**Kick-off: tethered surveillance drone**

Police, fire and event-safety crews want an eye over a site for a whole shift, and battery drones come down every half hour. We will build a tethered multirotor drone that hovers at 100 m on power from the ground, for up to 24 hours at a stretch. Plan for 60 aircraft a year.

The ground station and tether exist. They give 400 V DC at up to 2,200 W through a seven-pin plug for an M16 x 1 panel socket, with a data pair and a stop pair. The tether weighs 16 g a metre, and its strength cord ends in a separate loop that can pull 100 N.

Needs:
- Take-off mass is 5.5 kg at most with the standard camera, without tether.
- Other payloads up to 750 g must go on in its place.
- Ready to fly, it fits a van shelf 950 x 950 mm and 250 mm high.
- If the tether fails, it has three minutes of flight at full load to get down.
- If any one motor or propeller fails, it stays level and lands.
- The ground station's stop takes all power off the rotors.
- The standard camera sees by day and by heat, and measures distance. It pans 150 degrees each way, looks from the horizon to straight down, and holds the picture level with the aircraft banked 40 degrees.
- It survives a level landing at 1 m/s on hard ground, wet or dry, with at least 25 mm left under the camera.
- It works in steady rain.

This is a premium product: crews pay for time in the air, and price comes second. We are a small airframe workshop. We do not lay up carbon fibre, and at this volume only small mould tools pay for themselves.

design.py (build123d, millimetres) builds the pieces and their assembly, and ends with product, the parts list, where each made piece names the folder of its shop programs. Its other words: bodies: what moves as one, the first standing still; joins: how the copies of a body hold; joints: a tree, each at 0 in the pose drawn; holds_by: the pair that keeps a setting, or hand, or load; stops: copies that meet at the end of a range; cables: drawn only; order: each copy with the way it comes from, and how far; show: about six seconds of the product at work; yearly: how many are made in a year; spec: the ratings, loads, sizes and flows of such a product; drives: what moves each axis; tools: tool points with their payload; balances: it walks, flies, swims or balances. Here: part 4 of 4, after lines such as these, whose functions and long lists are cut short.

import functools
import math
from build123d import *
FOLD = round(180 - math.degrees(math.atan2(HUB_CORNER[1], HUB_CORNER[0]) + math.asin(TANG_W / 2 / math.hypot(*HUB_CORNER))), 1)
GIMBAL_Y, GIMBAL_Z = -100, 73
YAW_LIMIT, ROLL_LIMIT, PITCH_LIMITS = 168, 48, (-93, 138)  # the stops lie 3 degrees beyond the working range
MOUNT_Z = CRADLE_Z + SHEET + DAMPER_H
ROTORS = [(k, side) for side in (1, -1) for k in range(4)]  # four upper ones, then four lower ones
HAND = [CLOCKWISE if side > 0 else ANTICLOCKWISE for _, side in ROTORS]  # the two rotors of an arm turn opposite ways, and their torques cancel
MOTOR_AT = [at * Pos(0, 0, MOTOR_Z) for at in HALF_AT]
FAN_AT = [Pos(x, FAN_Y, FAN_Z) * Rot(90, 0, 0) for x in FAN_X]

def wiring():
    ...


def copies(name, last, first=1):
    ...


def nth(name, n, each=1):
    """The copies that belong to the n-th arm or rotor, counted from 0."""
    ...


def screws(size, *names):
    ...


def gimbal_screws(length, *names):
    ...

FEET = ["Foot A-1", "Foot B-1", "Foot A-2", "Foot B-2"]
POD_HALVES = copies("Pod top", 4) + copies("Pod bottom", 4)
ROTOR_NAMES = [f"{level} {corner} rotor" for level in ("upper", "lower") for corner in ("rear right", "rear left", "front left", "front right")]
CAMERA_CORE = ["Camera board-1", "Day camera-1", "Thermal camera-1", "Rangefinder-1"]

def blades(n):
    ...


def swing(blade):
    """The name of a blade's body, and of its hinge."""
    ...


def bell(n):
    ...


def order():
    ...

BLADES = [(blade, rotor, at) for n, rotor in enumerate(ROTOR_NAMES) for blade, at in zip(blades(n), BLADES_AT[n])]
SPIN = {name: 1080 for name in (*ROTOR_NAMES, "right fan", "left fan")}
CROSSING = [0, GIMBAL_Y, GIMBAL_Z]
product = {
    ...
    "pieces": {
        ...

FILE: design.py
        **screws("ISO7380 M2.5x6", "Modem screw", "Radio screw", "Socket screw"), **screws("ISO7380 M2.5x5", "Receiver screw", "Driver screw", "Plug screw"), **screws("ISO10511 M3", "Root nut"),
        **gimbal_screws(4, "Pitch stator screw", "Yaw stator screw", "Yaw rotor screw", "Roll stator screw"), **gimbal_screws(6, "Roll rotor screw", "Stop screw")},
    "bodies": {
        "frame": ["Centre band-1"],
        **{name: bell(n) + nth("Propeller hub", n) + nth("Hub screw", n, 2) + nth("Blade sleeve", n, 2) + nth("Blade washer", n, 2) + nth("Blade washer", n + len(ROTORS), 2)
           + nth("Hub cap", n) + nth("Blade screw", n, 2) for n, name in enumerate(ROTOR_NAMES)},
        **{swing(blade): [blade] for blade, *_ in BLADES},
        "right fan": ["Fan rotor-1"], "left fan": ["Fan rotor-2"],
        "gimbal yaw": ["Yaw rotor-1", "Yaw arm-1", "Roll stator-1", *copies("Yaw rotor screw", 4), *copies("Roll stator screw", 4), *copies("Stop post", 3, 2), *copies("Stop screw", 3, 2)],
        "gimbal roll": ["Roll rotor-1", "Camera yoke-1", "Pitch stator-1", "Pitch bearing outer ring-1", *copies("Roll rotor screw", 4), *copies("Pitch stator screw", 4)],
        "camera": ["Pitch rotor-1", "Camera front-1", "Camera back-1", "Pitch pin-1", "Pitch bearing inner ring-1", *CAMERA_CORE, *copies("Camera screw", 4)]},
    "joins": [
        *[[f"Arm-{k + 1}", "Centre band-1", "glue"] for k in range(4)],
        *[[sleeve, "Centre band-1", "glue"] for sleeve in copies("Root sleeve", 12)], *[[f"Arm dam-{k}", f"Arm-{k}", "glue"] for k in range(1, 5)],
        *[[seal, half, "press"] for seal, half in zip(copies("Wire seal", 8), POD_HALVES)],
        *[[f"Shell insert-{k + 1}", "Top shell-1", "press"] for k in range(4)],  # knurled, and melted in with a hot tip
        *[[f"Leg-{k + 1}", other, "glue"] for k in range(4) for other in (FEET[k], f"Leg clamp-{k + 1}")],
        *[[f"Side rod-{rod}", FEET[k], "glue"] for rod, k in ((1, 0), (1, 3), (2, 1), (2, 2))],
        ["Controller pad-1", "Upper plate-1", "glue"], ["Controller pad-1", "Flight controller-1", "glue"], ["Battery pad-1", "Battery tray-1", "glue"],
        *[[guard, "Battery tray-1", "glue"] for guard in copies("Battery guard", 2)], ["Dome seal-1", "Centre band-1", "glue"],
        *[[strap, held, "tie"] for strap in copies("Battery strap", 2) for held in ("Battery-1", "Battery tray-1")],  # shut by hook and loop
        *[[name, "Power board-1", "solder"] for name in ("Battery socket-1", *copies("Arm socket", 4), *copies("Feed bush", 2))],
        # Plugs are held by their sprung pins, and pulled by hand
        ["Battery plug-1", "Battery socket-1", "press"], *[[f"Arm plug-{k}", f"Arm socket-{k}", "press"] for k in range(1, 5)],
        *[[f"{plug}-{n}", f"Speed controller-{n}", "press"] for plug in ("Pod plug", "Phase plug") for n in range(1, 9)],
        *[[damper, plate, "snap"] for damper in copies("Damper", 4) for plate in ("Gimbal mount-1", "Gimbal cradle-1")],
        *[[name, "Lower plate-1", "snap"] for name in copies("Grommet", 3)], *[[name, "Upper plate-1", "snap"] for name in copies("Grommet", 6, 4)],
        ["Cable bush-1", "Gimbal cradle-1", "glue"], *[[name, "Gimbal mount-1", "glue"] for name in copies("Cable bush", 3, 2)],
        ["Pitch bearing outer ring-1", "Camera yoke-1", "glue"], ["Pitch pin-1", "Pitch bearing inner ring-1", "glue"], ["Camera back-1", "Pitch rotor-1", "glue"], ["Camera back-1", "Pitch pin-1", "glue"],
        *[[lens, "Camera board-1", "glue"] for lens in CAMERA_CORE[1:]],  # aligned and bonded by the core's maker
        ["Camera board-1", "Camera back-1", "glue"]],  # thermal adhesive, over the whole back plate
    "joints": [
        *[{"name": name, "type": "hinge", "on": "frame", "moves": name, "at": list(MOTOR_AT[n].position), "axis": [0, 0, HAND[n]]} for n, name in enumerate(ROTOR_NAMES)],
        *[{"name": swing(blade), "type": "hinge", "on": rotor, "moves": swing(blade), "at": list(at.position), "axis": [0, 0, 1], "range": [-FOLD, FOLD], "holds_by": "load"} for blade, rotor, at in BLADES],
        *[{"name": name, "type": "hinge", "on": "frame", "moves": name, "at": list(at.position), "axis": [0, 1, 0]} for name, at in zip(("right fan", "left fan"), FAN_AT)],
        {"name": "gimbal yaw", "type": "hinge", "on": "frame", "moves": "gimbal yaw", "at": CROSSING, "axis": [0, 0, 1], "range": [-YAW_LIMIT, YAW_LIMIT]},
        {"name": "gimbal roll", "type": "hinge", "on": "gimbal yaw", "moves": "gimbal roll", "at": CROSSING, "axis": [0, 1, 0], "range": [-ROLL_LIMIT, ROLL_LIMIT]},
        {"name": "gimbal pitch", "type": "hinge", "on": "gimbal roll", "moves": "camera", "at": CROSSING, "axis": [1, 0, 0], "range": list(PITCH_LIMITS)}],  # + looks down
    "stops": [
        *[{"joint": swing(blade), "at": s * FOLD, "between": [blade, f"Propeller hub-{n + 1}"]} for n in range(len(ROTORS)) for blade in blades(n) for s in (-1, 1)],
        *[{"joint": "gimbal yaw", "at": s * YAW_LIMIT, "between": ["Stop post-2", "Stop post-1"]} for s in (-1, 1)],
        *[{"joint": "gimbal roll", "at": s * ROLL_LIMIT, "between": ["Camera yoke-1", "Stop post-3"]} for s in (-1, 1)],
        *[{"joint": "gimbal pitch", "at": limit, "between": ["Camera front-1", "Camera yoke-1"]} for limit in PITCH_LIMITS]],
    # A rotor motor gives 0.025 N m an ampere: 0.40 N m at 16 A. Hover with payload and 100 m of tether, 75 N, asks 6150 rpm,
    # 0.176 N m both above and below, and 1130 W in all. Full thrust, 120 N, asks 7800 rpm, 0.28 N m both above and below, and 2300 W: the battery adds what is over 2200.
    "drives": [
        *[{"joint": name, "by": [f"Motor stator-{n + 1}", f"Motor bell-{n + 1}"], "rated": 0.28, "peak": 0.4, "speed": 7800 * 6} for n, name in enumerate(ROTOR_NAMES)],
        *[{"joint": name, "by": [f"Fan frame-{n + 1}", f"Fan rotor-{n + 1}"], "rated": 0.0003, "peak": 0.0006, "speed": 8500 * 6} for n, name in enumerate(("right fan", "left fan"))],
        *[{"joint": f"gimbal {axis.lower()}", "by": [f"{axis} stator-1", f"{axis} rotor-1"], "rated": torque, "peak": 2 * torque, "speed": 180} for axis, torque in (("Yaw", 0.03), ("Roll", 0.012), ("Pitch", 0.006))]],
    "tools": [{"on": "Gimbal mount-1", "at": [0, GIMBAL_Y, MOUNT_Z], "payload_kg": 0.75}],  # gimbal and camera together: a heavier camera brings its own gimbal, which goes up the open well to the same four spacers and socket
    "balances": True,
    # Rails
    #   400 V, 5.6 A: tether socket through the 8 A fuse and the filter to the converter, all soldered and sleeved inside the inlet box.
    #   Earth: the socket's leading pin and shell to the filter's tab; filter, converter and plates bear on masked, bare seats.
    #   26 V, 85 A: the converter's bars, screwed to the power board. Board and plugs bear the motors' peak of 128 A.
    #   Battery, 128 A at most: 125 A fuse, 8 AWG leads and 150 A plug to the board's battery switch and ideal diode. It lands the aircraft when the tether fails.
    #   The board's charger holds it at 24.8 V with 0.3 A, under the bus, so it gives nothing in normal flight; the socket under the tail charges it on the ground.
    #   The flight controller reads the battery behind its switch. It pauses the charger to do so, and arms only on a full battery that is switched in.
    #   Braking: 8 x 1.5 A at most. Above 28 V the board's chopper puts the 2.2 ohm brake resistor across the bus, which takes 12.9 A; a suppressor diode takes the spikes.
    #   A throttle chop from full thrust brings it 115 J. A 15 A fuse guards its wires, and its thermal fuse opens if the chopper sticks.
    #   12 V, 1.5 A: regulator on the power board to gimbal driver, modem and both fans.
    #   5 V, 1.3 A: regulator on the power board to the flight controller, which feeds radio and receivers.
    # Stop
    #   One run line closes the battery switch and enables the converter. The latching button under the tail raises it, so nothing starts with the battery switched out or unplugged.
    #   The stop button on the ground station cuts the 400 V, and pulls the run line down through the tether's stop pair, on which it puts 12 V, and through the radio's stop contact.
    #   After either button the bus is dead, whatever the flight controller does. A broken tether gives no stop signal.
    # Drives and sensors
    #   Each rotor motor: three 20 AWG phases and a plug to the sensorless 40 A speed controller in its pod; from there two 18 AWG PTFE cores and a throttle pair, sheathed, through the arm to the board.
    #   The flight controller's harness carries the eight throttle signals, the two voltages that it watches, and the charger's enable.
    #   Yaw, roll and pitch motors: one sheathed lead each from the gimbal driver, with three phases and three encoder cores of 32 AWG.
    #   Camera: a loom of two supply cores and ten micro-coaxial ones to the driver; 12 V and Ethernet go on through the blind-mate plug. The gimbal's leads are threaded bare and crimped into their plugs after.
    #   The tether's data pair goes to the modem, and the radio's coaxial lead to the aerial in the belly.
    "cables": wiring(),
    "order": order(),
    "show": [
        {"move": {**SPIN, "gimbal pitch": 40}, "seconds": 1.5},
        {"move": {**{name: 2 * turn for name, turn in SPIN.items()}, "gimbal yaw": 100, "gimbal roll": 25}, "seconds": 1.5, "steady": True},
        {"move": {**{name: 3 * turn for name, turn in SPIN.items()}, "gimbal yaw": -100, "gimbal roll": -25, "gimbal pitch": 90}, "seconds": 1.5, "steady": True},
        {"move": {**{name: 4 * turn for name, turn in SPIN.items()}, "gimbal yaw": 0, "gimbal roll": 0, "gimbal pitch": 0}, "seconds": 1.5}],
    "spec": {
        "grams": 5500,
        "volts": 400, "watts": 2200,
        "loads": [{"on": "Tether anchor-1", "newtons": 100, "way": [0, 0, -1]}, {"on": "Gimbal mount-1", "newtons": 7.5, "way": [0, 0, -1]},
                  {"on": "Foot A-1", "newtons": 320, "way": [0, 0, 1]},
                  *[{"on": half, "newtons": 38, "way": [0, 0, 1]} for half in POD_HALVES[:4]]]},  # a quarter over full thrust
}
